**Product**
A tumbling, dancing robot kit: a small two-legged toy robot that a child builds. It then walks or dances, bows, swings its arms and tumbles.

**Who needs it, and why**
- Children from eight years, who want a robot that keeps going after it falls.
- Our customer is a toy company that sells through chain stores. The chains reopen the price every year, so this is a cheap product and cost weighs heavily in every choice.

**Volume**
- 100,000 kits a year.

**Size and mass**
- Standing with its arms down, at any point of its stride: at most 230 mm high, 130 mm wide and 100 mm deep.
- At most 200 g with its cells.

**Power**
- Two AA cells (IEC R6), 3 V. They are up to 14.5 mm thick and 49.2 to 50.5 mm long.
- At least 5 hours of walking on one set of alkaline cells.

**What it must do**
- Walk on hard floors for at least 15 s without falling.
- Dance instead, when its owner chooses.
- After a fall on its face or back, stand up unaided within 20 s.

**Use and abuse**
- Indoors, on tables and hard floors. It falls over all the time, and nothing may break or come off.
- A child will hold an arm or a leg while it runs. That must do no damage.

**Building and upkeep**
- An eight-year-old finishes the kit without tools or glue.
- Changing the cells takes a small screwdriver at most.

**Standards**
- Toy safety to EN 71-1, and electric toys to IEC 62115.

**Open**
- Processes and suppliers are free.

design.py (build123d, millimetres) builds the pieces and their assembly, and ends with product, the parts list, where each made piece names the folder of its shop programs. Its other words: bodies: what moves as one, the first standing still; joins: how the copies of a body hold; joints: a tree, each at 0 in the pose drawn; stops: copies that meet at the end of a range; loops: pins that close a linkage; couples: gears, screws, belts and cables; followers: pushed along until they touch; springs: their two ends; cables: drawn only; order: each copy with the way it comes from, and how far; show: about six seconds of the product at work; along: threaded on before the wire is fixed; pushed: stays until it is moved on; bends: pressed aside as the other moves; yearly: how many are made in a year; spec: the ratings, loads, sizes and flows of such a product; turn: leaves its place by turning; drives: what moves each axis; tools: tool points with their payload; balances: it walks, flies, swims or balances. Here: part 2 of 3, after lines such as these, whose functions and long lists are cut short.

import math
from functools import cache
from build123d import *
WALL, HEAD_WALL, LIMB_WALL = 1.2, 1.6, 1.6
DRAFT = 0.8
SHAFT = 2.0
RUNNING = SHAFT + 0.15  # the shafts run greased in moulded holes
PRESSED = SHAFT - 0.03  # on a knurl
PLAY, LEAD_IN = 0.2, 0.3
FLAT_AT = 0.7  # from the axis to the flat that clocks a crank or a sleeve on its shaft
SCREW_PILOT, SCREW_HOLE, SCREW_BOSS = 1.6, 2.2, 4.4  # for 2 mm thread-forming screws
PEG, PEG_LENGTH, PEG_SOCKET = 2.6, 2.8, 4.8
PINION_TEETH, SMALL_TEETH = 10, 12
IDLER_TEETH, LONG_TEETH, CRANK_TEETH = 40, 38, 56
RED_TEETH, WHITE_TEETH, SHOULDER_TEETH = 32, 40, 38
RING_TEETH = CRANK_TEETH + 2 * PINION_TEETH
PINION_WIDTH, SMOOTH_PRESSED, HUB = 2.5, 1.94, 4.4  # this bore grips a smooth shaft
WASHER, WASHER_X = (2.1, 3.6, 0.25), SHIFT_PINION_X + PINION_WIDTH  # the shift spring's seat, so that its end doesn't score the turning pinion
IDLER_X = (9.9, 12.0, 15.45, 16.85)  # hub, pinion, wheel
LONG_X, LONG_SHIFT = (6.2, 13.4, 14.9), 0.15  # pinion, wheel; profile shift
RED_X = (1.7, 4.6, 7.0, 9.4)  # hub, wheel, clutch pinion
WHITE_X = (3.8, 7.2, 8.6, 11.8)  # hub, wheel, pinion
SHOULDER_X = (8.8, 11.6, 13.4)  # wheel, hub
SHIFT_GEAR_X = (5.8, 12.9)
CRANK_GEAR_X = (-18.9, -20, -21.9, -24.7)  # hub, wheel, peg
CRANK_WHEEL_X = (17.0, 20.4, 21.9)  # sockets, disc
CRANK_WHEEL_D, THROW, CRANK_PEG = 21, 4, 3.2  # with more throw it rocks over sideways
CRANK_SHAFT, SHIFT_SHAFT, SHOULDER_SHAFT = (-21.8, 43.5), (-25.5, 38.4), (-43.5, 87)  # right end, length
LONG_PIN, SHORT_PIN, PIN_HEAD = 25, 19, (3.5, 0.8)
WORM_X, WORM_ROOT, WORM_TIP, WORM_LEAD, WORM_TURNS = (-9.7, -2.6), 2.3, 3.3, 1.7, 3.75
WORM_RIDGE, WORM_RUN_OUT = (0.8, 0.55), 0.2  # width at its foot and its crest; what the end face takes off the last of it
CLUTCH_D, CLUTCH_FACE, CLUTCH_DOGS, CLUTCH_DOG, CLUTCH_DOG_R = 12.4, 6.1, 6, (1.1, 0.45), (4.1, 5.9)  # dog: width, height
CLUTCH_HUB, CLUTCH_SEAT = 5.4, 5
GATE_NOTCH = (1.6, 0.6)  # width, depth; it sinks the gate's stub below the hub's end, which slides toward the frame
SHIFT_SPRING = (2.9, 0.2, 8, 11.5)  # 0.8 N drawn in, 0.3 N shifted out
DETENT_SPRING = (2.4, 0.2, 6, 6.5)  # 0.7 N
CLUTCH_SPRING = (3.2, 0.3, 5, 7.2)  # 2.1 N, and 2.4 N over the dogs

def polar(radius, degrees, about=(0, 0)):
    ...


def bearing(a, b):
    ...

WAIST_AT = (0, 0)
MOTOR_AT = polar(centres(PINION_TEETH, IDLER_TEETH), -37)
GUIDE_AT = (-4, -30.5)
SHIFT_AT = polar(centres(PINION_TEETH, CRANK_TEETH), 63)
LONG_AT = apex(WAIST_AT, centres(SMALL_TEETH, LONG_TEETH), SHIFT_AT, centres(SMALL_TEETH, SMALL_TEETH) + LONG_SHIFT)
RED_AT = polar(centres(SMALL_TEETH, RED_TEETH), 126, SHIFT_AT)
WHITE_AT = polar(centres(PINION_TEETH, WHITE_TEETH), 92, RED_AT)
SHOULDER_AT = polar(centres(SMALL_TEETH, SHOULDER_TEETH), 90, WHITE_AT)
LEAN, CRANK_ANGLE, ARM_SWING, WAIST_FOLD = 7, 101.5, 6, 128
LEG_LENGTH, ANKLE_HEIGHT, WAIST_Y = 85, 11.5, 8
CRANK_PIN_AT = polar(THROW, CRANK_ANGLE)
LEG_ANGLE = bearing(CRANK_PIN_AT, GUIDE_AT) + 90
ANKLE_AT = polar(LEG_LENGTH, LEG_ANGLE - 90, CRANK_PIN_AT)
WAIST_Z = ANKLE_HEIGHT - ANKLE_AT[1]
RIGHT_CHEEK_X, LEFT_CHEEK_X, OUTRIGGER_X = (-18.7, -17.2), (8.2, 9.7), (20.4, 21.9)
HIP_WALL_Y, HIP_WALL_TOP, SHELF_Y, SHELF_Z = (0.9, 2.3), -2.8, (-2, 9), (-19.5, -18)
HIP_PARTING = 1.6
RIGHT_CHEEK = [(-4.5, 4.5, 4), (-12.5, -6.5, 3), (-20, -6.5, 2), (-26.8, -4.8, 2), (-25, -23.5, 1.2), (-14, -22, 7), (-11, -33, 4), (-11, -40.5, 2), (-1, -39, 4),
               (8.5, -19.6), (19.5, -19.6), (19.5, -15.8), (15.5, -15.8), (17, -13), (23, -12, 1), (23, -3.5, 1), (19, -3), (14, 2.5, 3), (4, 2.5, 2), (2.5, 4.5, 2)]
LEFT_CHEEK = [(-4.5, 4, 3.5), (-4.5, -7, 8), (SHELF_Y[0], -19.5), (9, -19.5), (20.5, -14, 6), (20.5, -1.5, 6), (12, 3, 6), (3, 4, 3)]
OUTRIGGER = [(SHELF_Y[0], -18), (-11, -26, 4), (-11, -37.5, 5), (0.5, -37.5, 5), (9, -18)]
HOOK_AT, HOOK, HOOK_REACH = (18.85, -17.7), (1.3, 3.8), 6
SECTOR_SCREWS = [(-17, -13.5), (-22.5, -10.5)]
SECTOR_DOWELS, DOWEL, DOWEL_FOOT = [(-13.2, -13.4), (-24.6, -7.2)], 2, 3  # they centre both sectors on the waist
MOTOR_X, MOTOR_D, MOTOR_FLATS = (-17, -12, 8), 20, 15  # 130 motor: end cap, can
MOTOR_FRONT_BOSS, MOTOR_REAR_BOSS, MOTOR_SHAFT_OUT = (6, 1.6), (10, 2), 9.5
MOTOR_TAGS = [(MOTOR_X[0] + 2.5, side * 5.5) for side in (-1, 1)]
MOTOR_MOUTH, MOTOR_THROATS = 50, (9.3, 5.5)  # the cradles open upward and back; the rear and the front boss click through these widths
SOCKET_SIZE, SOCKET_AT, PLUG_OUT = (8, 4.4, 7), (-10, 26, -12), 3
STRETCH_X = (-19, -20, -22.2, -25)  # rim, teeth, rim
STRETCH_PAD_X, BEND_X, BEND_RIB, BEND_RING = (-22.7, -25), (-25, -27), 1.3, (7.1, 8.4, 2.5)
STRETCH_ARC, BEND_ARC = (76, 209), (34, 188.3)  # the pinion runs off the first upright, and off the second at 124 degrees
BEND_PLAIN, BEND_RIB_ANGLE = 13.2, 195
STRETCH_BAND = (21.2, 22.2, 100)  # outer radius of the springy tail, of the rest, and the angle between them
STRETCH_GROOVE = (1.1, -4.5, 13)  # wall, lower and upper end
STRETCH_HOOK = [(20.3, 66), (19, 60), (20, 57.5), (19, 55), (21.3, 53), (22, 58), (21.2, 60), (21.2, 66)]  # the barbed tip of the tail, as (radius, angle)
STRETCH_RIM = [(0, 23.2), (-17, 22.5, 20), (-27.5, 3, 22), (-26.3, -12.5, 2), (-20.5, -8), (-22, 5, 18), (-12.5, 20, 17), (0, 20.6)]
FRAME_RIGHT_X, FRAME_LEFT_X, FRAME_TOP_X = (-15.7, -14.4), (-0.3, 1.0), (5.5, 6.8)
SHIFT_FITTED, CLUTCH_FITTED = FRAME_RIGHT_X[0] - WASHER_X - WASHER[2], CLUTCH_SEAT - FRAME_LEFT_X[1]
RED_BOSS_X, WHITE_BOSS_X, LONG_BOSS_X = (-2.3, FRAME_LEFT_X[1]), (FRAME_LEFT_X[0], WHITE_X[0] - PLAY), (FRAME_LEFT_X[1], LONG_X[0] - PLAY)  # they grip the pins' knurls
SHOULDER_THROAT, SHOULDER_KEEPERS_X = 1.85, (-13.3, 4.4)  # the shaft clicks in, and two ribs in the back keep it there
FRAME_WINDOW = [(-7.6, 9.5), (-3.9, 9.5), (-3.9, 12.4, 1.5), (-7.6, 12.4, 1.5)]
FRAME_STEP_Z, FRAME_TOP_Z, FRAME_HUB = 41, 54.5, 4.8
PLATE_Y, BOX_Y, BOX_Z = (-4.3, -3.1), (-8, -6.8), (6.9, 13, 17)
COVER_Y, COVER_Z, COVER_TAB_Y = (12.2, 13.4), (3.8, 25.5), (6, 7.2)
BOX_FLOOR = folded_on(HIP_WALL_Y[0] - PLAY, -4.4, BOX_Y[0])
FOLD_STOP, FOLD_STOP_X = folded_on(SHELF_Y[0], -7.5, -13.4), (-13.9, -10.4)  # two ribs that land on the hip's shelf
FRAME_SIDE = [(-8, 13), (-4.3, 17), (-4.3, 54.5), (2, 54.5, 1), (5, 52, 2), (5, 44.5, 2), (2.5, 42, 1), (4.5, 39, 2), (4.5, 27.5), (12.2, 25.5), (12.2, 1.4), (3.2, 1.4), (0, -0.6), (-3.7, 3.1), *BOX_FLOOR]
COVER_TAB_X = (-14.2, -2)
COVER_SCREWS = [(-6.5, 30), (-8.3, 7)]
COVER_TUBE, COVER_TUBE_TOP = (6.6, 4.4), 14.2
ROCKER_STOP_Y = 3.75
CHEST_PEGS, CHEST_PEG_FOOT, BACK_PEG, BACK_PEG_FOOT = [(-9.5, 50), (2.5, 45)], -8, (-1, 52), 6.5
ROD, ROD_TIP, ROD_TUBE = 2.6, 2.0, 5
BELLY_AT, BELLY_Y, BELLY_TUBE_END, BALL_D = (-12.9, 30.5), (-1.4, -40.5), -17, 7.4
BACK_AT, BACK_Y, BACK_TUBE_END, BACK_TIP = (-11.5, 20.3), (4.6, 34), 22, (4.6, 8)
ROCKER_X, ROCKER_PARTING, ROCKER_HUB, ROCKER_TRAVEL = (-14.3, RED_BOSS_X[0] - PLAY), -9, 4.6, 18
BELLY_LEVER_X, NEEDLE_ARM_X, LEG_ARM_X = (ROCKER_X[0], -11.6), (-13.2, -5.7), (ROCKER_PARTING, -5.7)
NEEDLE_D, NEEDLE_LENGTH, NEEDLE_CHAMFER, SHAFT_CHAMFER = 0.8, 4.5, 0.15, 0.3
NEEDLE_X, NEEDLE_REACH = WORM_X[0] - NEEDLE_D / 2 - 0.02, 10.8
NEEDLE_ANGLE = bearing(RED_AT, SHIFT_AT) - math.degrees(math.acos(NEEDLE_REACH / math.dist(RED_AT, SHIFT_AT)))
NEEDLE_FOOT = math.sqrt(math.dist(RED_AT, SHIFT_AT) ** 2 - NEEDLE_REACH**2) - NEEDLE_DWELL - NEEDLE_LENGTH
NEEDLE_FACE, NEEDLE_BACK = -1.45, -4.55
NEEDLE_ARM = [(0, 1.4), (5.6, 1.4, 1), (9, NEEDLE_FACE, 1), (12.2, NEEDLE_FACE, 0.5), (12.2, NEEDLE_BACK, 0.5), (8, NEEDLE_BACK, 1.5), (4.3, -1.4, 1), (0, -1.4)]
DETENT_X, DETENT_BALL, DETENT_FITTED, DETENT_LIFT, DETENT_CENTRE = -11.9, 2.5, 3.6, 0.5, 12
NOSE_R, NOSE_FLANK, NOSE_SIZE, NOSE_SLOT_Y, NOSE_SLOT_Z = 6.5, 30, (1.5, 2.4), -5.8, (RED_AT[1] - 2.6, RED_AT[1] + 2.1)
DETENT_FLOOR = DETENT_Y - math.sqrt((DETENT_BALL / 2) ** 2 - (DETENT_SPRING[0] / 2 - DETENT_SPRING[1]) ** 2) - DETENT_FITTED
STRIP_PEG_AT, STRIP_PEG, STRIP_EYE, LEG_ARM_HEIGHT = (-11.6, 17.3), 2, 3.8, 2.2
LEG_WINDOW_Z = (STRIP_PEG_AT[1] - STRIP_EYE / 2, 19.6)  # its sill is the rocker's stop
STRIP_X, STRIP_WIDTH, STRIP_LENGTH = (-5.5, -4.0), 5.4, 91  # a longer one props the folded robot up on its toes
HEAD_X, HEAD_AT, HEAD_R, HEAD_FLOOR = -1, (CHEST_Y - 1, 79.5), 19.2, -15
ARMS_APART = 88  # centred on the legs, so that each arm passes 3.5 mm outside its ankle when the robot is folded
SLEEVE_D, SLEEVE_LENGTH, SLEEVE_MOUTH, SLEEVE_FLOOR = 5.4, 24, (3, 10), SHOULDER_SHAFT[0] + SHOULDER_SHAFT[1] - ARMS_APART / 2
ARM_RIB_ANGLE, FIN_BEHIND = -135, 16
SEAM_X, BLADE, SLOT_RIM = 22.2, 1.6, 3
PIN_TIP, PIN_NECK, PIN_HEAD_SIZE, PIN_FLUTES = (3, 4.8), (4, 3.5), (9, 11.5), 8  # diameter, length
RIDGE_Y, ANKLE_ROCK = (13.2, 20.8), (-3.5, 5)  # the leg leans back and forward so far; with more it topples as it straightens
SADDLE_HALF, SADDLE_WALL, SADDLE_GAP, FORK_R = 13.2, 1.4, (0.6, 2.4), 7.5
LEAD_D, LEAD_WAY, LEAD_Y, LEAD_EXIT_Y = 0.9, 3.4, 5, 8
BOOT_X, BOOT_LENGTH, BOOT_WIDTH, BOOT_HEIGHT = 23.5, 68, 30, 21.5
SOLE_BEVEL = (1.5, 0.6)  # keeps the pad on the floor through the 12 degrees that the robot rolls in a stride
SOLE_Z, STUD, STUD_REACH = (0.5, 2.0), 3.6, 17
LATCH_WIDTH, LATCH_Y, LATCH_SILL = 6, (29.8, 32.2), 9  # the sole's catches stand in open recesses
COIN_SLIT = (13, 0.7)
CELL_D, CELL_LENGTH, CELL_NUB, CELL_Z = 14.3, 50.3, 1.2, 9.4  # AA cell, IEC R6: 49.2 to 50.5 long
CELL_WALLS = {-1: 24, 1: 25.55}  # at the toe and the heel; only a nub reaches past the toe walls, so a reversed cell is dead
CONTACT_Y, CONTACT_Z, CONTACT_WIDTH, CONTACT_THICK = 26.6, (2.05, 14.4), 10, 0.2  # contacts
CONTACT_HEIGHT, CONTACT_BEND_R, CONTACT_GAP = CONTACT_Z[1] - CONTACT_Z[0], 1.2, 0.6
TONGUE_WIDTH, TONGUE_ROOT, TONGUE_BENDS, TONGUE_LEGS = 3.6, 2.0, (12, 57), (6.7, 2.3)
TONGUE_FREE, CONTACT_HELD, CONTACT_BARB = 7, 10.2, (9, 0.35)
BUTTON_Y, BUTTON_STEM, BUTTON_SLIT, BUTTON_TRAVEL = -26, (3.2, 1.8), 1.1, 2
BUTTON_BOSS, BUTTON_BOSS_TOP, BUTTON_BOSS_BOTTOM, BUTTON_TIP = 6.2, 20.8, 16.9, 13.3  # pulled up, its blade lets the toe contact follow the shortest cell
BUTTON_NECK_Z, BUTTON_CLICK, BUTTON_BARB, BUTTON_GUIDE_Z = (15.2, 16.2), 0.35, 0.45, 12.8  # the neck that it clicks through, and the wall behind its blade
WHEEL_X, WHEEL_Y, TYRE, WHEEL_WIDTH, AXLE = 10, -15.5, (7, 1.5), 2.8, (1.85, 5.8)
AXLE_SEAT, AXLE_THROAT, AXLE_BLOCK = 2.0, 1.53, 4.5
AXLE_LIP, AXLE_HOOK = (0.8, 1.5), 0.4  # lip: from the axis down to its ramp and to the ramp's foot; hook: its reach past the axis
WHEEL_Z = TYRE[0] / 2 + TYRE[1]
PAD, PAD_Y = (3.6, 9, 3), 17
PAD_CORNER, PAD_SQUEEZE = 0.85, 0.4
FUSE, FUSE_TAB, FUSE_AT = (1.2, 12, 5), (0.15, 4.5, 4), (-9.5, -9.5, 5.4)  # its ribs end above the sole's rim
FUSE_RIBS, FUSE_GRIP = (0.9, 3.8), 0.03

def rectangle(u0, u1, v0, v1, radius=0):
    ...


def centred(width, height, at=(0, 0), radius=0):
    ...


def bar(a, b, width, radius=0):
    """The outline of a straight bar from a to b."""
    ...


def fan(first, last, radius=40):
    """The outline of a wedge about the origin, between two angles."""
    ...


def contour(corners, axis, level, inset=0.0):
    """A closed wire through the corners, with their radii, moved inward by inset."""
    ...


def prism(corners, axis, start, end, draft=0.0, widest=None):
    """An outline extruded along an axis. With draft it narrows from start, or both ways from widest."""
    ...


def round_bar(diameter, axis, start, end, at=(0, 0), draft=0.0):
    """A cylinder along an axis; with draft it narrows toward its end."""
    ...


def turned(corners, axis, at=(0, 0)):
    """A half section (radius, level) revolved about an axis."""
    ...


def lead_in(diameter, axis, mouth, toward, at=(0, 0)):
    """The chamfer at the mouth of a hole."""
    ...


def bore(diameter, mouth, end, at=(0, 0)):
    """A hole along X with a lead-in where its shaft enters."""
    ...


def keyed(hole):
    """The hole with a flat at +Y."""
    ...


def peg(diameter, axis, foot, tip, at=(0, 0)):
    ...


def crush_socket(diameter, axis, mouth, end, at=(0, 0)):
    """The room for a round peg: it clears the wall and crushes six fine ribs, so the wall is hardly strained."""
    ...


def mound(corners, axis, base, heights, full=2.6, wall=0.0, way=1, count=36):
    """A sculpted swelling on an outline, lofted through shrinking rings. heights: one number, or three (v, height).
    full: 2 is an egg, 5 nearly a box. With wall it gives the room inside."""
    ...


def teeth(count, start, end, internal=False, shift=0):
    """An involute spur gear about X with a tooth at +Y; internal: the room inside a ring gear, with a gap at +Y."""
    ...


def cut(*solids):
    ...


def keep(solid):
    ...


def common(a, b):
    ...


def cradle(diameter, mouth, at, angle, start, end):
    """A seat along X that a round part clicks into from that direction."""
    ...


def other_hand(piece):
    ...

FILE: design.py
def make_leg_sensor():
    """Its peg lies toward its rear edge, which has to pass the hip's shelf when the robot is folded."""
    with BuildPart() as strip:
        add(prism(rectangle(STRIP_EYE / 2 - STRIP_WIDTH, STRIP_EYE / 2, -STRIP_LENGTH, 4, STRIP_WIDTH / 2 - 0.2), "X", *STRIP_X))
        add(peg(STRIP_PEG, "X", STRIP_X[0], STRIP_X[0] - PEG_LENGTH))
    return strip.part


# Boots


@cache
def boot_form(wall=0.0):
    return mound(sole_outline(0), "Z", SOLE_Z[1], BOOT_HEIGHT, 2.7, wall, 1, 44)


def latch_shaft(end, top):
    return prism(rectangle(-LATCH_WIDTH / 2, LATCH_WIDTH / 2, end * LATCH_Y[0], end * LATCH_Y[1]), "Z", LATCH_SILL, top, -DRAFT)


def latch_recess(end):
    return prism(rectangle(-LATCH_WIDTH / 2, LATCH_WIDTH / 2, end * LATCH_Y[0], end * 36), "Z", LATCH_SILL, 25, -DRAFT)


def boot_rib(corners, bottom, top=25):
    """A rib that hangs from the vault down to that height."""
    return common(prism(corners, "Z", top, bottom, 0.55), boot_form(WALL / 2))


def coin_slit(end):
    return prism(rectangle(-COIN_SLIT[0] / 2, COIN_SLIT[0] / 2, end * LATCH_Y[0], end * 35), "Z", SOLE_Z[1], SOLE_Z[1] + COIN_SLIT[1])


def ridge(end, rock):
    """The ridge at the toe (-1) or heel (1) on which the saddle's edge lands when the leg leans so far."""
    vault = SOLE_Z[1] + BOOT_HEIGHT + SADDLE_GAP[1] - ANKLE_HEIGHT
    crest = ANKLE_HEIGHT + vault * math.cos(math.radians(rock)) - SADDLE_HALF * math.sin(math.radians(rock)) - 0.03
    near, far = RIDGE_Y
    side_view = [(end * (near - 0.2), 18), (end * near, crest + 0.2, 0.4), (end * (near + 2.5), crest + 0.2, 2), (end * far, 23.2, 1.8), (end * (far + 1), 18)]
    return common(prism(side_view, "X", -3, 3), prism([(-1.6, 18), (1.6, 18), (1.4, crest, 1.1), (-1.4, crest, 1.1)], "Y", -30, 30))


@cache
def boot_shell():
    with BuildPart() as boot:
        add(boot_form())
        add([ridge(-1, ANKLE_ROCK[1]), ridge(1, -ANKLE_ROCK[0])])
        for side in (-1, 1):
            add(turned([(0, side * 10), (STUD / 2, side * 10), (STUD / 2, side * STUD_REACH, 0.6), (0, side * STUD_REACH)], "X", (0, ANKLE_HEIGHT)))
        cut(boot_form(WALL))
        for end in (-1, 1):
            add(boot_rib(rectangle(-4.3, 4.3, end * (LATCH_Y[0] - 1.3), end * 34), LATCH_SILL))
            cut(latch_recess(end), latch_shaft(end, SOLE_Z[1]), coin_slit(end))
            for side in (-1, 1):  # each contact hangs by its outer fingers between two walls and two ribs, and springs like a hairpin
                add(boot_rib(rectangle(side * 4, side * 16, end * CELL_WALLS[end], end * (CONTACT_Y + 0.1)), CONTACT_HELD, 20))
                add(boot_rib(rectangle(side * 6, side * 16, end * (CONTACT_Y - 0.5), end * (CONTACT_Y + 0.5)), CONTACT_HELD, 20))
                add(boot_rib(rectangle(side * 2.3, side * 3.7, end * (CONTACT_Y + CONTACT_THICK - 0.1), end * (LATCH_Y[0] - 0.5)), CONTACT_HELD))
                add(boot_rib(rectangle(side * (CONTACT_WIDTH / 2 - 0.05), side * 6.4, end * (CONTACT_Y - 0.5), end * (CONTACT_Y + 1.5)), CONTACT_HELD - 1))
                add(boot_rib(rectangle(side * 2.4, side * 6, end * (CONTACT_Y - 0.4), end * (CONTACT_Y + 1)), CONTACT_Z[1] + 0.05))
                saddle = boot_rib(rectangle(side * 3, side * 16, end * 7, end * 8.4), CELL_Z + 1)
                add(saddle.cut(round_bar(CELL_D + 0.3, "Y", -30, 30, (0, CELL_Z))))
        cut(round_bar(LEAD_WAY + 0.6, "Z", 20, 26, (0, LEAD_Y)))
    return boot.part


@cache
def make_right_boot():
    """Each tab of the fuse is wedged between two staggered ribs; its body, which gets hot when it trips, stands free."""
    x, y, z = FUSE_AT
    low, high = z - FUSE_TAB[2] / 2 + 0.5, z + FUSE_TAB[2] / 2
    with BuildPart() as boot:
        add(boot_shell())
        for end in (-1, 1):
            for out, side, reach in zip(FUSE_RIBS, (-1, 1), (0.5, 1.9)):
                middle, face = y + end * (FUSE[1] / 2 + out), x + side * (FUSE_TAB[0] / 2 - FUSE_GRIP)
                add(boot_rib(rectangle(-16, x + reach, middle - 0.75, middle + 0.75), low, 22))
                slot = [(face, high), (face, low + 1), (face + side * 0.5, low), (face - side * 1.1, low), (face - side, high)]
                cut(prism(slot, "Y", middle - 1, middle + 1))
    return boot.part


def button_way(extra, low, high):
    return prism(centred(BUTTON_STEM[0] + PLAY + 2 * extra, BUTTON_STEM[1] + PLAY, (0, BUTTON_Y)), "Z", low, high)


def make_left_boot():
    guide = BUTTON_Y + (BUTTON_STEM[1] + PLAY) / 2
    with BuildPart() as boot:
        add(other_hand(make_right_boot()))  # with the ribs for its own fuse
        add(round_bar(BUTTON_BOSS, "Z", BUTTON_BOSS_TOP, CONTACT_Z[1], (0, BUTTON_Y), -DRAFT).cut(common(boot_form(WALL / 2), prism(centred(10, 80), "Z", 0, BUTTON_BOSS_BOTTOM))))
        add(prism(rectangle(-2.9, 2.9, BUTTON_Y - 2.3, guide), "Z", BUTTON_BOSS_BOTTOM, BUTTON_NECK_Z[0]))
        add(prism(rectangle(-2.2, 2.2, guide, -CELL_WALLS[-1] - 0.05), "Z", BUTTON_BOSS_BOTTOM, BUTTON_GUIDE_Z))
        cut(button_way(BUTTON_CLICK + 0.05, BUTTON_NECK_Z[1], BUTTON_BOSS_TOP), button_way(0, *BUTTON_NECK_Z))
    return boot.part


def make_button():
    """Pushed down, its forked blade wedges the toe contact off the cell. A bead on each prong clicks through the boot's neck and keeps it on or off."""
    half, deep = (size / 2 for size in BUTTON_STEM)
    cap, tip, (barb, bead) = BUTTON_BOSS_TOP + BUTTON_TRAVEL, BUTTON_TIP, BUTTON_NECK_Z
    click = BUTTON_TRAVEL - (bead - barb)
    side = [(half + BUTTON_CLICK, cap + 0.5), (half + BUTTON_CLICK, cap - 3), (half, cap - 3.5),
            (half, bead + click + 0.1), (half + BUTTON_CLICK, bead + click / 2 + 0.1), (half + BUTTON_CLICK, bead + click / 2 - 0.1), (half, bead - 0.1),
            (half, barb - 0.05), (half + BUTTON_BARB, barb - 0.05), (half + BUTTON_BARB, barb - 0.4), (half - 0.1, barb - 1.8), (half - 0.1, tip)]
    blade = [(-0.1, bead), (-0.1, tip + 0.4), (0.15, tip), (0.4, tip), (deep, tip + 1.7), (deep, cap + 0.5), (-deep, cap + 0.5), (-deep, bead + 0.6)]
    with BuildPart() as button:
        add(common(prism(side + [(-x, z) for x, z in reversed(side)], "Y", -2, 2), prism(blade, "X", -3, 3)))
        cut(prism(rectangle(-BUTTON_SLIT / 2, BUTTON_SLIT / 2, tip - 1, cap - 0.4, 0.5), "Y", -2, 2))
        add(turned([(0, cap), (3.9, cap + 0.1, 0.5), (3.9, cap + 1.5, 0.8), (0, cap + 2)], "Z"))
    return button.part


def sole_outline(inset):
    return centred(BOOT_WIDTH - 2 * inset, BOOT_LENGTH - 2 * inset, radius=BOOT_WIDTH / 2 - inset - 0.01)


def wheel_block():
    return prism(centred(AXLE[1], AXLE_BLOCK, (WHEEL_X, WHEEL_Y)), "Z", SOLE_Z[1], WHEEL_Z + 2, DRAFT)


def axle_way():
    """The slot up to the axle's seats, with a ramped lip on each side."""
    side = [(AXLE_SEAT / 2 + 0.05, SOLE_Z[0]), (AXLE_SEAT / 2, WHEEL_Z - AXLE_LIP[1]), (AXLE_THROAT / 2, WHEEL_Z - AXLE_LIP[0]), (AXLE_THROAT / 2, WHEEL_Z)]
    return prism([(WHEEL_Y + y, z) for y, z in side] + [(WHEEL_Y - y, z) for y, z in reversed(side)], "X", WHEEL_X - 3.1, WHEEL_X + 3.1)


def axle_relief():
    """It parts each seat into a hook that carries the axle and a finger behind it, so that both spring as the axle clicks in."""
    return prism(rectangle(WHEEL_Y + AXLE_HOOK, WHEEL_Y + 3, WHEEL_Z + AXLE_HOOK, WHEEL_Z + 3), "X", WHEEL_X - 3.1, WHEEL_X + 3.1)


@cache
def make_right_sole():
    """The wheel and the pad lie on the inboard side, at +X."""
    bottom, top = SOLE_Z
    hook, sill = LATCH_Y[1] - 0.2, LATCH_SILL + 0.2
    with BuildPart() as sole:
        add(Solid.make_loft([contour(sole_outline(0), "Z", bottom, SOLE_BEVEL[0]), contour(sole_outline(0), "Z", bottom + SOLE_BEVEL[1])], ruled=True))
        add(prism(sole_outline(0), "Z", bottom + SOLE_BEVEL[1], top))
        add(prism(sole_outline(WALL + 0.2), "Z", top, top + 1.6))
        cut(prism(sole_outline(WALL + 1.2), "Z", top, top + 1.6))
        for end in (-1, 1):
            cut(prism(rectangle(-4.5, 4.5, end * 28, end * 34), "Z", top, top + 2), prism(rectangle(-LATCH_WIDTH / 2, LATCH_WIDTH / 2, end * hook, end * 34), "Z", bottom, top))
            latch = [(hook - 1.03, top), (hook, top), (hook + 0.07, sill), (hook + 0.65, sill), (hook + 0.65, sill + 0.5), (hook, sill + 3), (hook - 0.93, sill + 3)]
            add(common(prism([(end * y, z) for y, z in latch], "X", -3, 3), prism(centred(LATCH_WIDTH - 0.4, 80), "Z", top, sill + 4, DRAFT)))
        add(wheel_block())
        cut(prism(centred(WHEEL_WIDTH + 0.4, 2 * WHEEL_Z + 0.6, (WHEEL_X, WHEEL_Y), 0.5), "Z", bottom, WHEEL_Z + 3, -DRAFT))
        cut(round_bar(AXLE_SEAT, "X", WHEEL_X - 3.1, WHEEL_X + 3.1, (WHEEL_Y, WHEEL_Z)), axle_way(), axle_relief())
        add(prism(centred(PAD[0] + 2, PAD[1] + 2, (WHEEL_X, PAD_Y), 1), "Z", top, PAD[2] + 1))
        cut(prism(centred(PAD[0] - PAD_SQUEEZE, PAD[1] - PAD_SQUEEZE, (WHEEL_X, PAD_Y), 0.8), "Z", bottom, PAD[2]))
    return sole.part


def make_left_sole():
    return other_hand(make_right_sole())


def make_wheel():
    seat, half = TYRE[0] / 2, WHEEL_WIDTH / 2
    with BuildPart() as wheel:
        add(turned([(0, -AXLE[1] / 2), (AXLE[0] / 2, -AXLE[1] / 2, 0.3), (AXLE[0] / 2, -half), (seat + 0.6, 0.08 - half), (seat + 0.6, -0.8), (seat, -0.45), (seat, 0.45),
                    (seat + 0.6, 0.8), (seat + 0.6, half - 0.08), (AXLE[0] / 2, half), (AXLE[0] / 2, AXLE[1] / 2, 0.3), (0, AXLE[1] / 2)], "X"))
    return wheel.part


def make_tyre():
    with BuildPart() as tyre:
        Torus((TYRE[0] + TYRE[1]) / 2, TYRE[1] / 2)
    return tyre.part


def make_heel_pad():
    with BuildPart() as pad:
        with BuildSketch():
            RectangleRounded(PAD[0], PAD[1], PAD_CORNER)
        extrude(amount=PAD[2])
    return pad.part


def contact_edge():
    """One outer edge from the root up, with the barb that bites into the boot."""
    half, (at, proud) = CONTACT_WIDTH / 2, CONTACT_BARB
    return [(half, 0), (half, at), (half + proud, at), (half, at + 1.4), (half, CONTACT_HEIGHT)]


def make_contact():
    """A comb of three fingers, flat on z = 0 and rising along +Y; the middle one is bent up to press on the cell.
    It is drawn as a 50.3 mm cell holds it; free, it reaches 0.9 mm further."""
    first, second = TONGUE_BENDS
    with BuildPart() as contact:
        with BuildSketch():
            Polygon(*contact_edge(), *((-x, y) for x, y in reversed(contact_edge())), align=None)
            with Locations((0, TONGUE_ROOT - 0.4)):
                Rectangle(TONGUE_WIDTH + 2 * CONTACT_GAP, CONTACT_HEIGHT, align=(Align.CENTER, Align.MIN), mode=Mode.SUBTRACT)
        extrude(amount=CONTACT_THICK)
        with BuildSketch(Plane.YZ):
            with BuildLine():
                root = Line((0.5, CONTACT_THICK / 2), (TONGUE_ROOT, CONTACT_THICK / 2))
                bend = JernArc(root @ 1, root % 1, CONTACT_BEND_R + CONTACT_THICK / 2, first)
                ramp = Line(bend @ 1, bend @ 1 + (bend % 1) * TONGUE_LEGS[0])
                crest = JernArc(ramp @ 1, ramp % 1, CONTACT_BEND_R + CONTACT_THICK / 2, -second)
                Line(crest @ 1, crest @ 1 + (crest % 1) * TONGUE_LEGS[1])
            trace(line_width=CONTACT_THICK)
        extrude(amount=TONGUE_WIDTH / 2, both=True)
    return contact.part


def make_cell():
    with BuildPart() as cell:
        add(turned([(0, 0), (CELL_D / 2, 0, 0.4), (CELL_D / 2, CELL_LENGTH - CELL_NUB, 0.4), (2.55, CELL_LENGTH - CELL_NUB), (2.55, CELL_LENGTH), (0, CELL_LENGTH)], "Z"))
    return cell.part


# Hip


def hip_bay(right, left):
    """The room between two upright plates of the hip, with their draft."""
    return prism(rectangle(right, left, -60, 30), "Y", -40, 40, -0.55, widest=HIP_PARTING)


def guide_sockets():
    return [crush_socket(PIN_TIP[0], "X", side * OUTRIGGER_X[1], side * (OUTRIGGER_X[1] - 8), GUIDE_AT) for side in (-1, 1)]


def sector_seat(screw, dowel, start, grow=0.0, draft=0.0):
    """A screw's boss and a dowel's foot, with the web between them."""
    span = ("X", start, STRETCH_PAD_X[0])
    return [round_bar(SCREW_BOSS + grow, *span, screw, draft), round_bar(DOWEL_FOOT + grow, *span, dowel, draft), prism(bar(screw, dowel, DOWEL + 0.4 + grow), *span, draft)]


def make_hip_frame():
    right, left = RIGHT_CHEEK_X, LEFT_CHEEK_X
    with BuildPart() as hip:
        add(prism(RIGHT_CHEEK, "X", *right))
        add(prism(LEFT_CHEEK, "X", *left))
        add(prism(OUTRIGGER, "X", *OUTRIGGER_X))
        cut(hip_bay(right[1], left[0]), hip_bay(left[1], OUTRIGGER_X[0]))
        wall = [(right[0] + 0.5, HIP_WALL_TOP), (left[1] - 0.5, HIP_WALL_TOP), (left[1] - 0.5, -11.8), (OUTRIGGER_X[0], SHELF_Z[1]), (OUTRIGGER_X[0], SHELF_Z[0] + 0.5), (right[0] + 0.5, SHELF_Z[0] + 0.5)]
        add(prism(wall, "Y", *HIP_WALL_Y))
        add(prism(rectangle(right[0] + 0.5, OUTRIGGER_X[1] - 0.5, *SHELF_Z), "Y", *SHELF_Y, DRAFT, widest=HIP_PARTING))
        for z in (-4.2, -12):  # stiffening beads
            add(prism(rectangle(right[0] + 0.5, left[1] - 0.5, z - 0.5, z + 0.5), "Y", HIP_WALL_Y[0], HIP_WALL_Y[0] - 0.3))
        cut(prism(centred(2.6, 1.6, (-3, SHELF_Z[1] + 1.3)), "Y", 0, 3))
        add(prism(centred(*HOOK, HOOK_AT), "X", right[0], right[0] - HOOK_REACH, DRAFT))  # hook for the leads
        add(round_bar(10, "X", right[0], -OUTRIGGER_X[1], GUIDE_AT, 2))
        cut(round_bar(7.6, "X", right[0], -OUTRIGGER_X[1], GUIDE_AT, -2).cut(round_bar(5.4, "X", right[0], -OUTRIGGER_X[1], GUIDE_AT, 2)))
        add(round_bar(6, "X", right[0], right[1] + 2.5, GUIDE_AT))
        add(round_bar(6, "X", OUTRIGGER_X[1], OUTRIGGER_X[1] - PIN_TIP[1], GUIDE_AT))
        cut(*guide_sockets())
        for screw, dowel in zip(SECTOR_SCREWS, SECTOR_DOWELS):
            add(sector_seat(screw, dowel, right[0], draft=DRAFT))
            add(peg(DOWEL, "X", STRETCH_PAD_X[0], BEND_X[1], dowel))
            cut(round_bar(SCREW_PILOT, "X", STRETCH_PAD_X[0], right[1], screw))
        cut(round_bar(3.6, "X", right[0], right[1], (2.5, -23)))
        for span, (boss, _), throat in zip((right, left), (MOTOR_REAR_BOSS, MOTOR_FRONT_BOSS), MOTOR_THROATS):
            cut(bore(RUNNING, *span), *cradle(boss + 0.05, throat, MOTOR_AT, MOTOR_MOUTH, *span))
    return hip.part


def make_stretch_sector():
    """The internal teeth in the crank gear's plane: the pinion climbs them to raise the torso, and runs off their springy tail."""
    inner, first, last, outer = STRETCH_X
    with BuildPart() as sector:
        for radius, start in ((STRETCH_BAND[0], STRETCH_ARC[0] - 12), STRETCH_BAND[1:]):
            add(common(round_bar(2 * radius, "X", first, last), prism(fan(start, STRETCH_ARC[1] - 6), "X", first, last)))
        cut(teeth(RING_TEETH, first, last, internal=True), common(round_bar(2 * 19.7, "X", first, last), prism(fan(60, STRETCH_ARC[0]), "X", first, last)))
        add(prism([polar(*corner) for corner in STRETCH_HOOK], "X", first, last))
        add(prism(STRETCH_RIM, "X", inner, outer, DRAFT, widest=first))
        wall, low, high = STRETCH_GROOVE
        groove = Solid.make_loft([contour(STRETCH_RIM, "X", outer, wall), contour(STRETCH_RIM, "X", first - 0.4, wall + 0.1)], ruled=True)
        cut(common(groove, prism(rectangle(-40, 0, low, high), "X", outer, inner, DRAFT)))
        add(prism([(-10.6, -12, 1.8), (-12, -16, 1.8), (-17.5, -17, 3), (-27, -12.5, 3), (-26.4, -4.5), (-22.2, -4.5), (-20.7, -9.2)], "X", *STRETCH_PAD_X))
        for screw, dowel in zip(SECTOR_SCREWS, SECTOR_DOWELS):
            cut(*sector_seat(screw, dowel, inner, PLAY), round_bar(SCREW_HOLE, "X", *STRETCH_PAD_X, screw), crush_socket(DOWEL, "X", *STRETCH_PAD_X, dowel))
    return sector.part


def meshed(angle, count, at, other_count, other_at):
    """The angle of a gear whose teeth fall into those of one that stands at angle."""
    line = bearing(at, other_at)
    return (line + 180 + (180 - (angle - line) * count) / other_count) % (360 / other_count)

def make_bend_sector():
    """The external teeth outboard of the crank gear: shifted out, the pinion rolls forward on them and folds the torso."""
    hole, ring, height = BEND_RING
    arm = [(-5.5, -4.6), (-19, -10.2, 1), (-22.4, -4.2, 2), (-27.6, -5.4, 2.5), (-25, -13.5, 3), (-15.5, -18, 3), (0.5, -9.5)]
    with BuildPart() as sector:
        add(common(Rot(CRANK_ANGLE, 0, 0) * teeth(CRANK_TEETH, *BEND_X), prism(fan(*BEND_ARC), "X", *BEND_X)))
        add(round_bar(2 * ring + 4, "X", *BEND_X))
        add(common(round_bar(2 * BEND_PLAIN, "X", *BEND_X), prism(fan(BEND_ARC[1] - 5, BEND_RIB_ANGLE + 6), "X", *BEND_X)))
        add(prism(arm, "X", BEND_X[0], BEND_X[1] - BEND_RIB))
        cut(Solid.extrude(Face(contour(arm, "X", BEND_X[1], 1)), Vector(-BEND_RIB, 0, 0)))
        add(round_bar(2 * ring, "X", BEND_X[1], BEND_X[1] - height))
        add(prism(bar(polar(ring + 1.5, BEND_RIB_ANGLE), polar(12.8, BEND_RIB_ANGLE), 1.6), "X", BEND_X[1], BEND_X[1] - BEND_RIB))
        cut(round_bar(2 * hole, "X", BEND_X[0], BEND_X[1] - height, draft=-DRAFT))
        cut(*(round_bar(SCREW_HOLE, "X", *BEND_X, at) for at in SECTOR_SCREWS))
        cut(*(crush_socket(DOWEL, "X", BEND_X[0], BEND_X[1] - BEND_RIB, at) for at in SECTOR_DOWELS))
    return sector.part


def make_crank_gear():
    hub, inner, outer, tip = CRANK_GEAR_X
    with BuildPart() as gear:
        add(teeth(CRANK_TEETH, inner, outer))
        add(round_bar(HUB + 0.6, "X", inner, hub))
        add(peg(CRANK_PEG, "X", outer, tip, (THROW, 0)))
        cut(keyed(bore(PRESSED, hub, outer)))
    return gear.part


def make_crank_wheel():
    """The socket in line with the right peg makes the robot dance; the one 180 degrees away makes it walk."""
    sockets, inner, outer = CRANK_WHEEL_X
    with BuildPart() as wheel:
        add(round_bar(CRANK_WHEEL_D, "X", inner, outer))
        for y in (-THROW, 0, THROW):
            add(round_bar(5.6, "X", inner, sockets, (y, 0), DRAFT))
        cut(keyed(bore(PRESSED, sockets, outer)), *(crush_socket(PIN_TIP[0], "X", outer, sockets, (y, 0)) for y in (-THROW, THROW)))
    return wheel.part


def make_pinion():
    with BuildPart() as pinion:
        add(teeth(PINION_TEETH, 0, PINION_WIDTH))
        cut(bore(SMOOTH_PRESSED, 0, PINION_WIDTH))
    return pinion.part


def compound_gear(spans, inner_teeth, outer_teeth, entry):
    with BuildPart() as gear:
        add(round_bar(HUB, "X", spans[1], spans[0], draft=DRAFT))
        add(teeth(inner_teeth, *spans[1:3]))
        add(teeth(outer_teeth, *spans[2:]))
        cut(round_bar(RUNNING, "X", spans[0], spans[3]), lead_in(RUNNING, "X", entry, spans[2]))
    return gear.part


def make_idler():
    return compound_gear(IDLER_X, SMALL_TEETH, IDLER_TEETH, IDLER_X[0])


def make_long_pinion():
    with BuildPart() as gear:
        add(teeth(SMALL_TEETH, *LONG_X[:2], shift=LONG_SHIFT))
        add(teeth(LONG_TEETH, *LONG_X[1:]))
        cut(round_bar(RUNNING, "X", LONG_X[2], LONG_X[0], draft=-0.55), lead_in(RUNNING, "X", LONG_X[2], LONG_X[0]))
    return gear.part


def clutch_dogs():
    """Radial ridges with sloping flanks: proud on the clutch pinion, sunk in the red arm gear."""
    width, height = CLUTCH_DOG
    dog = prism([(CLUTCH_FACE, -width / 2), (CLUTCH_FACE - height, 0), (CLUTCH_FACE, width / 2)], "Y", *CLUTCH_DOG_R)
    return [Rot(360 * k / CLUTCH_DOGS, 0, 0) * dog for k in range(CLUTCH_DOGS)]


def make_red_arm_gear():
    """The spring in its hub presses it on the clutch pinion's dogs; when the arms are held it slides back and ratchets."""
    hub, inner, outer, _ = RED_X
    with BuildPart() as gear:
        add(round_bar(CLUTCH_HUB, "X", inner, hub, draft=DRAFT))
        add(teeth(RED_TEETH, inner, outer))
        cut(round_bar(CLUTCH_D + 2 * PLAY, "X", CLUTCH_FACE, outer), *clutch_dogs())
        cut(round_bar(CLUTCH_SPRING[0] + PLAY, "X", CLUTCH_SEAT, hub, draft=-DRAFT), bore(RUNNING, CLUTCH_FACE, CLUTCH_SEAT))
        cut(prism(centred(CLUTCH_HUB / 2, GATE_NOTCH[0], (CLUTCH_HUB / 2, 0)), "X", hub, hub + GATE_NOTCH[1]))
    return gear.part


def make_clutch_pinion():
    with BuildPart() as gear:
        add(round_bar(CLUTCH_D, "X", CLUTCH_FACE, RED_X[2]))
        add(clutch_dogs())
        add(teeth(PINION_TEETH, *RED_X[2:]))
        cut(bore(RUNNING, RED_X[3], CLUTCH_FACE))
    return gear.part


def make_white_arm_gear():
    return compound_gear(WHITE_X, WHITE_TEETH, SMALL_TEETH, WHITE_X[3])


def make_shift_gear():
    with BuildPart() as gear:
        add(teeth(SMALL_TEETH, *SHIFT_GEAR_X))
        cut(bore(PRESSED, *SHIFT_GEAR_X))
    return gear.part


def make_shoulder_gear():
    with BuildPart() as gear:
        add(teeth(SHOULDER_TEETH, *SHOULDER_X[:2]))
        add(round_bar(HUB, "X", *SHOULDER_X[1:]))
        cut(bore(PRESSED, SHOULDER_X[0], SHOULDER_X[2]))
    return gear.part


def make_worm():
    """A right-hand lead screw: with the needle in its groove it draws the shift shaft to the left.
    The thread runs out flush with the end face; there the needle drops toward the shaft and rests on that unbroken face."""
    face, end = WORM_X
    foot, crest = WORM_RIDGE
    lean = (foot - crest) / 2
    ridge = contour([(0, WORM_ROOT - 0.05), (foot, WORM_ROOT - 0.05), (foot - lean, WORM_TIP), (lean, WORM_TIP)], "Z", 0)
    path = Edge.make_helix(WORM_LEAD, WORM_TURNS * WORM_LEAD, WORM_ROOT).rotate(Axis.Z, 90).rotate(Axis.Y, 90)
    with BuildPart() as worm:
        add(Rot(-45, 0, 0) * round_bar(2 * WORM_ROOT, "X", face - 1, end))
        add(Pos(face - WORM_RUN_OUT, 0, 0) * Solid.sweep(Face(ridge), path, is_frenet=True))
        cut(prism(centred(10, 10), "X", face - 1, face), bore(PRESSED, end, face))
    return worm.part


def shaft_section(length, diameter=SHAFT, point=SHAFT_CHAMFER):
    """(radius, z) of a shaft with pointed ends."""
    radius = diameter / 2
    return [(0, 0), (radius - point, 0), (radius, point), (radius, length - point), (radius - point, length), (0, length)]


def steel_pin(section, flats=()):
    with BuildPart() as pin:
        with BuildSketch(Plane.XZ):
            Polygon(*section, align=None)
        revolve(axis=Axis.Z)
        for span in flats:
            cut(prism(rectangle(-SHAFT, SHAFT, FLAT_AT, SHAFT), "Z", *span))
    return pin.part


def crank_flats():
    """The cranks are pressed on up to the ends of these."""
    start, length = CRANK_SHAFT
    return [(0, CRANK_GEAR_X[0] - start), (CRANK_WHEEL_X[0] - start, length)]


def sleeve_flats():
    seat = SLEEVE_LENGTH - SLEEVE_MOUTH[1] + SLEEVE_FLOOR + LEAD_IN
    return [(0, seat), (SHOULDER_SHAFT[1] - seat, SHOULDER_SHAFT[1])]


def make_crank_shaft():
    return steel_pin(shaft_section(CRANK_SHAFT[1]), crank_flats())


def make_shift_shaft():
    return steel_pin(shaft_section(SHIFT_SHAFT[1]))


def make_shoulder_shaft():
    return steel_pin(shaft_section(SHOULDER_SHAFT[1]), sleeve_flats())


def gear_pin_section(length):
    """(radius, z) of a headed pin whose shank points to -Z."""
    return [(0, -length), (SHAFT / 2 - 0.3, -length), (SHAFT / 2, 0.3 - length), (SHAFT / 2, 0), (PIN_HEAD[0] / 2, 0), (PIN_HEAD[0] / 2, PIN_HEAD[1] - 0.3), (PIN_HEAD[0] / 2 - 0.4, PIN_HEAD[1]), (0, PIN_HEAD[1])]


def make_long_gear_pin():
    return steel_pin(gear_pin_section(LONG_PIN))


def make_short_gear_pin():
    return steel_pin(gear_pin_section(SHORT_PIN))


def coil(sizes, fitted):
    diameter, wire = sizes[:2]
    with BuildPart() as spring:
        with BuildSketch():
            Circle(diameter / 2)
            Circle(diameter / 2 - wire, mode=Mode.SUBTRACT)
        extrude(amount=fitted)
    return spring.part


def make_coil_spring():
    return coil(SHIFT_SPRING, SHIFT_FITTED)


def make_detent_spring():
    return coil(DETENT_SPRING, DETENT_FITTED)


def make_clutch_spring():
    return coil(CLUTCH_SPRING, CLUTCH_FITTED)


# Torso


def frame_bay():
    """The room between the torso frame's side walls, which opens toward the back."""
    right, left, top = FRAME_RIGHT_X[1], FRAME_LEFT_X[0], FRAME_TOP_X[0]
    return prism([(right, -20), (left, -20), (left, FRAME_STEP_Z + 0.6), (top, FRAME_STEP_Z + 1.6), (top, 80), (right, 80)], "Y", -30, 40, -0.55, widest=PLATE_Y[1])


def frame_plate():
    front = [(BOX_Y[0], BOX_Z[0]), (BOX_Y[0], BOX_Z[1]), (PLATE_Y[0], BOX_Z[2]), (PLATE_Y[0], FRAME_TOP_Z)]
    return [(-3, -3), *front, (PLATE_Y[1], FRAME_TOP_Z), (PLATE_Y[1], BOX_Z[2] - 0.5), (BOX_Y[1], BOX_Z[1] - 0.5), (BOX_Y[1], BOX_Z[0] + 0.7), (-1.2, 2.3), (-1.2, -3)]


def nose_slot(grow=0):
    half = NOSE_SIZE[0] / 2 + PLAY + grow
    return rectangle(DETENT_X - half, DETENT_X + half, NOSE_SLOT_Z[0] - grow, NOSE_SLOT_Z[1] + grow)


def pin_holes():
    """Each gear pin's smooth tip goes first, so its knurl bites only in the boss at the left wall."""
    return [bore(PRESSED, boss[1], end, at) for boss, end, at in ((RED_BOSS_X, -7, RED_AT), (WHITE_BOSS_X, -12, WHITE_AT), (LONG_BOSS_X, -4, LONG_AT))]


def make_torso_frame():
    right, left, top = FRAME_RIGHT_X, FRAME_LEFT_X, FRAME_TOP_X
    sleeve_stop, detent = SLEEVE_LENGTH + PLAY - ARMS_APART / 2, (DETENT_X, RED_AT[1])
    front_view = [(right[0], -10), (left[1], -10), (left[1], FRAME_STEP_Z - 0.5), (top[1], FRAME_STEP_Z + 0.5), (top[1], 60), (right[0], 60)]
    with BuildPart() as frame:
        add(prism(FRAME_SIDE, "X", right[0], top[1]))
        add(round_bar(FRAME_HUB, "X", right[0], top[1]))
        keep(prism(front_view, "Y", -20, 20))
        cut(frame_bay().cut(prism(frame_plate(), "X", -20, 20)))
        add([round_bar(FRAME_HUB, "X", right[0], RIGHT_CHEEK_X[1] + PLAY), round_bar(FRAME_HUB, "X", left[1], LEFT_CHEEK_X[0] - PLAY, draft=DRAFT)])
        add([round_bar(HUB, "X", left[1], boss[1], at, DRAFT) for boss, at in ((LONG_BOSS_X, LONG_AT), (WHITE_BOSS_X, WHITE_AT))])
        add(prism(rectangle(RED_BOSS_X[0], sum(left) / 2, RED_AT[1] - HUB / 2, RED_AT[1] + HUB / 2), "Y", PLATE_Y[1], RED_AT[0] + HUB / 2, 0.55))
        add(round_bar(SLEEVE_D, "X", right[0], sleeve_stop, SHOULDER_AT, DRAFT))
        add(prism(centred(1.4, 7, (-10.5, WHITE_AT[1])), "Y", PLATE_Y[1], WHITE_AT[0] + 2.6, DRAFT))  # ribs that take the pins' tips
        add(prism(centred(1.5, 4, (-2.9, LONG_AT[1] - 0.1)), "Y", BOX_Y[1], LONG_AT[0] + 2.2, 0.55))
        for at, base in zip(COVER_SCREWS, (PLATE_Y[1], BOX_Y[1])):
            add(round_bar(SCREW_BOSS, "Y", base, COVER_TAB_Y[0], at, DRAFT).cut(prism([*BOX_FLOOR, (BOX_Y[0], 0)], "X", -20, 20)))
            cut(round_bar(SCREW_PILOT + 0.1, "Y", COVER_TAB_Y[0], -0.5, at, 1))
        cut(round_bar(2.4, "Y", BOX_Y[0], -2, COVER_SCREWS[1], DRAFT))
        add(round_bar(ROD_TUBE, "Y", PLATE_Y[0], BELLY_TUBE_END, BELLY_AT, DRAFT))
        cut(round_bar(ROD + PLAY, "Y", BELLY_TUBE_END, PLATE_Y[1], BELLY_AT, -0.55))
        add([prism(nose_slot(WALL), "Y", PLATE_Y[0], NOSE_SLOT_Y - 1), round_bar(DETENT_BALL + 2.3, "Y", PLATE_Y[0], DETENT_FLOOR - 1, detent, DRAFT)])
        cut(prism(nose_slot(), "Y", PLATE_Y[1], NOSE_SLOT_Y), round_bar(DETENT_BALL + 0.1, "Y", DETENT_FLOOR, PLATE_Y[1], detent, -0.55))
        stop = prism([*FOLD_STOP, (FOLD_STOP[1][0], BOX_Z[2] + 0.2), (sum(PLATE_Y) / 2, BOX_Z[2] + 0.5), (sum(PLATE_Y) / 2, BOX_Z[2] - 0.2), (FOLD_STOP[0][0], BOX_Z[1] - 0.2)], "X", -20, 20)
        add([common(stop, prism(centred(WALL + 0.1, 20, (x, BOX_Z[1])), "Y", PLATE_Y[1], FOLD_STOP[1][0] - 1, 0.55)) for x in FOLD_STOP_X])
        cut(prism(rectangle(LEG_ARM_X[0] - 0.3, LEG_ARM_X[1] + 0.3, *LEG_WINDOW_Z), "Y", PLATE_Y[1], BOX_Y[0]), prism(FRAME_WINDOW, "Y", BOX_Y[0], BOX_Y[1] + 0.1))
        for at, base, foot in [*((at, PLATE_Y[0], CHEST_PEG_FOOT) for at in CHEST_PEGS), (BACK_PEG, PLATE_Y[1], BACK_PEG_FOOT)]:
            add([round_bar(PEG + 0.7, "Y", base, foot, at, DRAFT), peg(PEG, "Y", foot, foot + math.copysign(PEG_LENGTH, foot), at)])
        cut(bore(RUNNING, RIGHT_CHEEK_X[1] + PLAY, 10), bore(RUNNING, left[1], -20, SHIFT_AT))
        cut(*pin_holes(), round_bar(PRESSED, "X", right[0], -7, RED_AT))
        for span in (right, top):
            cut(*cradle(RUNNING, SHOULDER_THROAT, SHOULDER_AT, 0, span[0] - 0.3, span[1] + 0.3))
        cut(*cradle(RUNNING, RUNNING - 0.01, SHOULDER_AT, 0, sleeve_stop, right[0]))
    return frame.part


def make_worm_cover():
    inner, outer = COVER_Y
    with BuildPart() as cover:
        add(prism([(FRAME_RIGHT_X[0], 10.5), (-12, 10.5), (-12, COVER_Z[0]), (3, COVER_Z[0]), (3, COVER_Z[1]), (FRAME_RIGHT_X[0], COVER_Z[1])], "Y", inner, outer))
        top, (low, high) = COVER_Z[1], COVER_TAB_Y
        tab = [(outer, top), (high, top + 0.5), (high, COVER_SCREWS[0][1] + 3), (low, COVER_SCREWS[0][1] + 3), (low, top - 0.7), (inner, top - 1.2), (outer, top - 1.2)]
        add(common(prism(tab, "X", -16, 0), prism(rectangle(*COVER_TAB_X, 20, 40), "Y", outer, low, DRAFT)))
        add(prism(centred(2.6, 3, (BELLY_AT[0] + 0.3, BELLY_AT[1] + 0.7)), "Y", low, ROCKER_STOP_Y, DRAFT))  # takes the blow of a fall from the rocker
        add([round_bar(COVER_TUBE[0], "Y", inner, COVER_TAB_Y[0], COVER_SCREWS[1], DRAFT), round_bar(COVER_TUBE[0], "Y", outer, COVER_TUBE_TOP, COVER_SCREWS[1])])
        cut(crush_socket(COVER_TUBE[1], "Y", COVER_TUBE_TOP, COVER_TUBE_TOP - 3, COVER_SCREWS[1]), round_bar(COVER_TUBE[1] - 0.25, "Y", COVER_TUBE_TOP - 3, COVER_TAB_Y[1], COVER_SCREWS[1], DRAFT))
        cut(*(round_bar(SCREW_HOLE, "Y", *COVER_TAB_Y, at) for at in COVER_SCREWS))
        add(round_bar(ROD_TUBE, "Y", outer, BACK_TUBE_END, BACK_AT, DRAFT))
        cut(round_bar(ROD + PLAY, "Y", BACK_TUBE_END, inner, BACK_AT, -0.55))
        cut(prism([(-8.3, 11.5), (0.8, 11.5), (0.8, 21.5), (-1.6, 21.5), (-1.6, 17.8), (-8.3, 17.8)], "Y", inner, outer))
    return cover.part


def needle_hole(mouth):
    return round_bar(NEEDLE_D - 0.02, "Z", NEEDLE_FOOT, mouth, (NEEDLE_X, NEEDLE_REACH))


def needle_section():
    return shaft_section(NEEDLE_LENGTH, NEEDLE_D, NEEDLE_CHAMFER)


def make_rocker():
    """Its needle arm lies along +Y. The belly or back rod tips it and lifts the needle; the leg sensor, which hangs in its eye, tips it back."""
    front = BELLY_Y[0] - RED_AT[0] + 0.05
    eye = (STRIP_PEG_AT[0] - RED_AT[0], STRIP_PEG_AT[1] - RED_AT[1])
    sill, half = eye[1] - STRIP_EYE / 2, NOSE_SIZE[1] / 2
    leg_arm = [(1.2, sill), (eye[0] - STRIP_EYE / 2, sill, 1.8), (eye[0] - STRIP_EYE / 2, sill + STRIP_EYE, 1.8), (eye[0] + 1.5, sill + STRIP_EYE, 1.8),
               (eye[0] + 4, sill + LEG_ARM_HEIGHT, 2), (1.2, sill + LEG_ARM_HEIGHT)]
    shoulder = NOSE_R - half * math.tan(math.radians(NOSE_FLANK))
    nose = [(0, -half), (shoulder, -half), (NOSE_R, 0, 0.3), (shoulder, half), (0, half)]
    with BuildPart() as rocker:
        add([round_bar(ROCKER_HUB, "X", ROCKER_PARTING, end, draft=0.55) for end in ROCKER_X])
        add(prism(NEEDLE_ARM, "X", *NEEDLE_ARM_X, 0.55, widest=ROCKER_PARTING))
        with Locations(Rot(-NEEDLE_ANGLE, 0, 0)):
            add(prism(rectangle(front, front + 2.6, 0, BELLY_AT[1] - RED_AT[1] + 1.6, 0.5), "X", *BELLY_LEVER_X))
            add(prism(leg_arm, "X", *LEG_ARM_X, 0.55))
            cut(round_bar(STRIP_PEG + PLAY, "X", *LEG_ARM_X, eye))
        with Locations(Rot(180 + DETENT_CENTRE - NEEDLE_ANGLE, 0, 0)):
            add(prism(nose, "X", DETENT_X - NOSE_SIZE[0] / 2, DETENT_X + NOSE_SIZE[0] / 2))
        cut(*(round_bar(RUNNING, "X", ROCKER_PARTING, end, draft=-0.55) for end in ROCKER_X), lead_in(RUNNING + 0.1, "X", ROCKER_X[1], ROCKER_X[0]), needle_hole(NEEDLE_FACE))
    return rocker.part


def make_needle():
    return steel_pin(needle_section())


def sensor_rod(span, lug_from, lug_to):
    """A rod along Y with two lugs that keep it in its tube, and a spigot for its tip."""
    root, end = span
    tip = end + math.copysign(3, end)
    with BuildPart() as rod:
        add(turned([(0, root), (ROD / 2, root, 0.6), (ROD / 2, end), (ROD_TIP / 2, end), (ROD_TIP / 2, tip, 0.3), (0, tip)], "Y"))
        add(prism(rectangle(lug_from, lug_to, -2, 2), "X", -0.6, 0.6))
    return rod.part


def make_belly_rod():
    return sensor_rod(BELLY_Y, PLATE_Y[1] + 0.05, PLATE_Y[1] + 1.05)


def make_back_rod():
    return sensor_rod(BACK_Y, COVER_Y[0] - 1.05, COVER_Y[0] - 0.05)


def make_belly_tip():
    """A ball with a knob for the rubber band; its origin is the ball's centre."""
    with BuildPart() as tip:
        Sphere(BALL_D / 2)
        add(turned([(0, 0), (0.9, 0), (0.9, 4.2), (1.3, 4.4), (1.3, 6.2, 0.9), (0, 6.2)], "X"))
        cut(prism(centred(10, 10), "Y", 3, 5), crush_socket(ROD_TIP, "Y", 3, -0.6))
    return tip.part


def make_back_tip():
    diameter, length = BACK_TIP
    with BuildPart() as tip:
        add(turned([(0, 0), (diameter / 2, 0), (diameter / 2 - 0.15, length, 0.8), (0, length)], "Y"))
        cut(crush_socket(ROD_TIP, "Y", 0, length - 2))
    return tip.part


# Bought parts


def motor_barrel(start, end):
    return common(round_bar(MOTOR_D, "X", start, end), prism(centred(MOTOR_FLATS, MOTOR_D + 2), "X", start, end))


def make_motor_can():
    with BuildPart() as can:
        add(motor_barrel(*MOTOR_X[1:]))
        fillet(can.faces().sort_by(Axis.X)[-1].edges(), 1)
        add(round_bar(MOTOR_FRONT_BOSS[0], "X", MOTOR_X[2], MOTOR_X[2] + MOTOR_FRONT_BOSS[1]))
        cut(round_bar(SHAFT + 0.05, "X", MOTOR_X[1], MOTOR_X[2] + MOTOR_FRONT_BOSS[1]))
        for side in (-1, 1):  # the tabs that are crimped over the end cap, and the magnets' dimples
            cut(*(prism(centred(1.6, 0.9, (MOTOR_X[1] + 0.8, y)), "Z", side * (MOTOR_D / 2 - 0.8), side * MOTOR_D) for y in (-1.6, 1.6)))
            add(prism(centred(1.8, 2.2, (MOTOR_X[1] - 0.9, 0)), "Z", side * (MOTOR_D / 2 - 1.2), side * (MOTOR_D / 2 - 0.6)))
            cut(prism(centred(2, 3, (MOTOR_X[2] - 4, 0), 0.6), "Z", side * (MOTOR_D / 2 - 0.6), side * MOTOR_D))
    return can.part


def make_motor_end_cap():
    with BuildPart() as cap:
        add(motor_barrel(*MOTOR_X[:2]))
        add(round_bar(MOTOR_REAR_BOSS[0], "X", MOTOR_X[0], MOTOR_X[0] - MOTOR_REAR_BOSS[1]))
        add([prism(centred(2, 0.4, at), "Y", MOTOR_FLATS / 2, MOTOR_FLATS / 2 + 2) for at in MOTOR_TAGS])
        cut(round_bar(SHAFT + 0.05, "X", MOTOR_X[0], MOTOR_X[1]))
        cut(*(prism(centred(2.4, 3.2, (MOTOR_X[1] - 1.2, 0)), "Z", side * (MOTOR_D / 2 - 1.2), side * MOTOR_D) for side in (-1, 1)))
    return cap.part


def make_motor_shaft():
    with BuildPart() as rotor:
        add(round_bar(SHAFT, "X", MOTOR_X[0] + 0.1, MOTOR_X[2] + MOTOR_SHAFT_OUT))
    return rotor.part


def plug_nose(grow):
    """The keyed section that the plug and the socket share."""
    y, z = SOCKET_SIZE[1] / 2 - 0.6 + grow, SOCKET_SIZE[2] / 2 - 0.6 + grow
    return [(-y, -z), (y - 1, -z), (y, 1 - z), (y, z - 1), (y - 1, z), (-y, z)]


def make_socket():
    with BuildPart() as socket:
        add(prism(centred(*SOCKET_SIZE[1:], radius=0.3), "X", 0, SOCKET_SIZE[0]))
        cut(prism(plug_nose(0), "X", 3, SOCKET_SIZE[0]))
    return socket.part


def make_plug():
    with BuildPart() as plug:
        add(prism(plug_nose(0.01), "X", 3, SOCKET_SIZE[0]))
        add(prism(centred(*SOCKET_SIZE[1:], radius=0.3), "X", SOCKET_SIZE[0], SOCKET_SIZE[0] + PLUG_OUT))
    return plug.part


def make_fuse():
    with BuildPart() as fuse:
        Box(*FUSE)
        Box(FUSE_TAB[0], FUSE[1] + 2 * FUSE_TAB[1], FUSE_TAB[2])
    return fuse.part


def make_thrust_washer():
    hole, diameter, thick = WASHER
    with BuildPart() as washer:
        Cylinder(diameter / 2, thick, align=(Align.CENTER, Align.CENTER, Align.MIN))
        Hole(hole / 2)
    return washer.part


def make_detent_ball():
    with BuildPart() as ball:
        Sphere(DETENT_BALL / 2)
    return ball.part


def make_screw(length):
    with BuildPart() as screw:
        add(turned([(0, -length), (0.2, -length), (1, 1.6 - length), (1, 0), (1.9, 0), (1.9, 0.96), (1.3, 1.66), (0, 1.66)], "Z"))
        cut(prism(centred(2.2, 0.5), "Z", 0.8, 2), prism(centred(0.5, 2.2), "Z", 0.8, 2))
    return screw.part


# Places

HIP = Pos(0, WAIST_Y, WAIST_Z)
TORSO = HIP * Rot(LEAN, 0, 0)
HEAD = TORSO * Pos(HEAD_X, *HEAD_AT)
LEFT_LEG, RIGHT_LEG = (HIP * Pos(side * SEAM_X, *CRANK_PIN_AT) * Rot(LEG_ANGLE, 0, 0) for side in (1, -1))
LEFT_BOOT, RIGHT_BOOT = (Pos(side * BOOT_X, WAIST_Y + ANKLE_AT[0], 0) for side in (1, -1))
LEFT_FUSE, RIGHT_FUSE = (boot * Pos(-side * FUSE_AT[0], *FUSE_AT[1:]) for boot, side in ((LEFT_BOOT, 1), (RIGHT_BOOT, -1)))
SHOULDERS, FINS = TORSO * Pos(0, *SHOULDER_AT) * Rot(-LEAN - ARM_SWING, 0, 0), Rot(ARM_RIB_ANGLE + FIN_BEHIND, 0, 0)
LEFT_SHOULDER, RIGHT_SHOULDER = (SHOULDERS * Pos(side * ARMS_APART / 2, 0, 0) for side in (1, -1))
ALONG_X, FACING_BACK, TURNED_ABOUT, END_FOR_END = Rot(0, 90, 0), Rot(-90, 0, 0), Rot(0, 0, 180), Rot(0, 180, 0)
MOTOR = HIP * Pos(0, *MOTOR_AT)
CONNECTOR = HIP * Pos(*SOCKET_AT)  # it hangs in the leads behind the motor


def world(place, x=0, y=0, z=0):
    return [round(v, 3) for v in (place * Pos(x, y, z)).position]


def way(place, x, y, z):
    return [round(b - a, 4) for a, b in zip(place.position, (place * Pos(x, y, z)).position)]


def on_axis(place, at, angle=0, x=0):
    return place * Pos(x, *at) * Rot(angle, 0, 0)


def contact_place(boot, end):
    return boot * Plane((0, end * (CONTACT_Y + CONTACT_THICK), CONTACT_Z[0]), x_dir=(end, 0, 0), z_dir=(0, -end, 0)).location


# Each gear's angle follows from that of the crank gear, so that the teeth mesh
SHIFT_ANGLE = meshed(CRANK_ANGLE - LEAN, CRANK_TEETH, WAIST_AT, PINION_TEETH, SHIFT_AT)
LONG_ANGLE = meshed(SHIFT_ANGLE, SMALL_TEETH, SHIFT_AT, SMALL_TEETH, LONG_AT)
IDLER_ANGLE = meshed(LONG_ANGLE, LONG_TEETH, LONG_AT, SMALL_TEETH, WAIST_AT)
MOTOR_ANGLE = meshed(IDLER_ANGLE + LEAN, IDLER_TEETH, WAIST_AT, PINION_TEETH, MOTOR_AT)
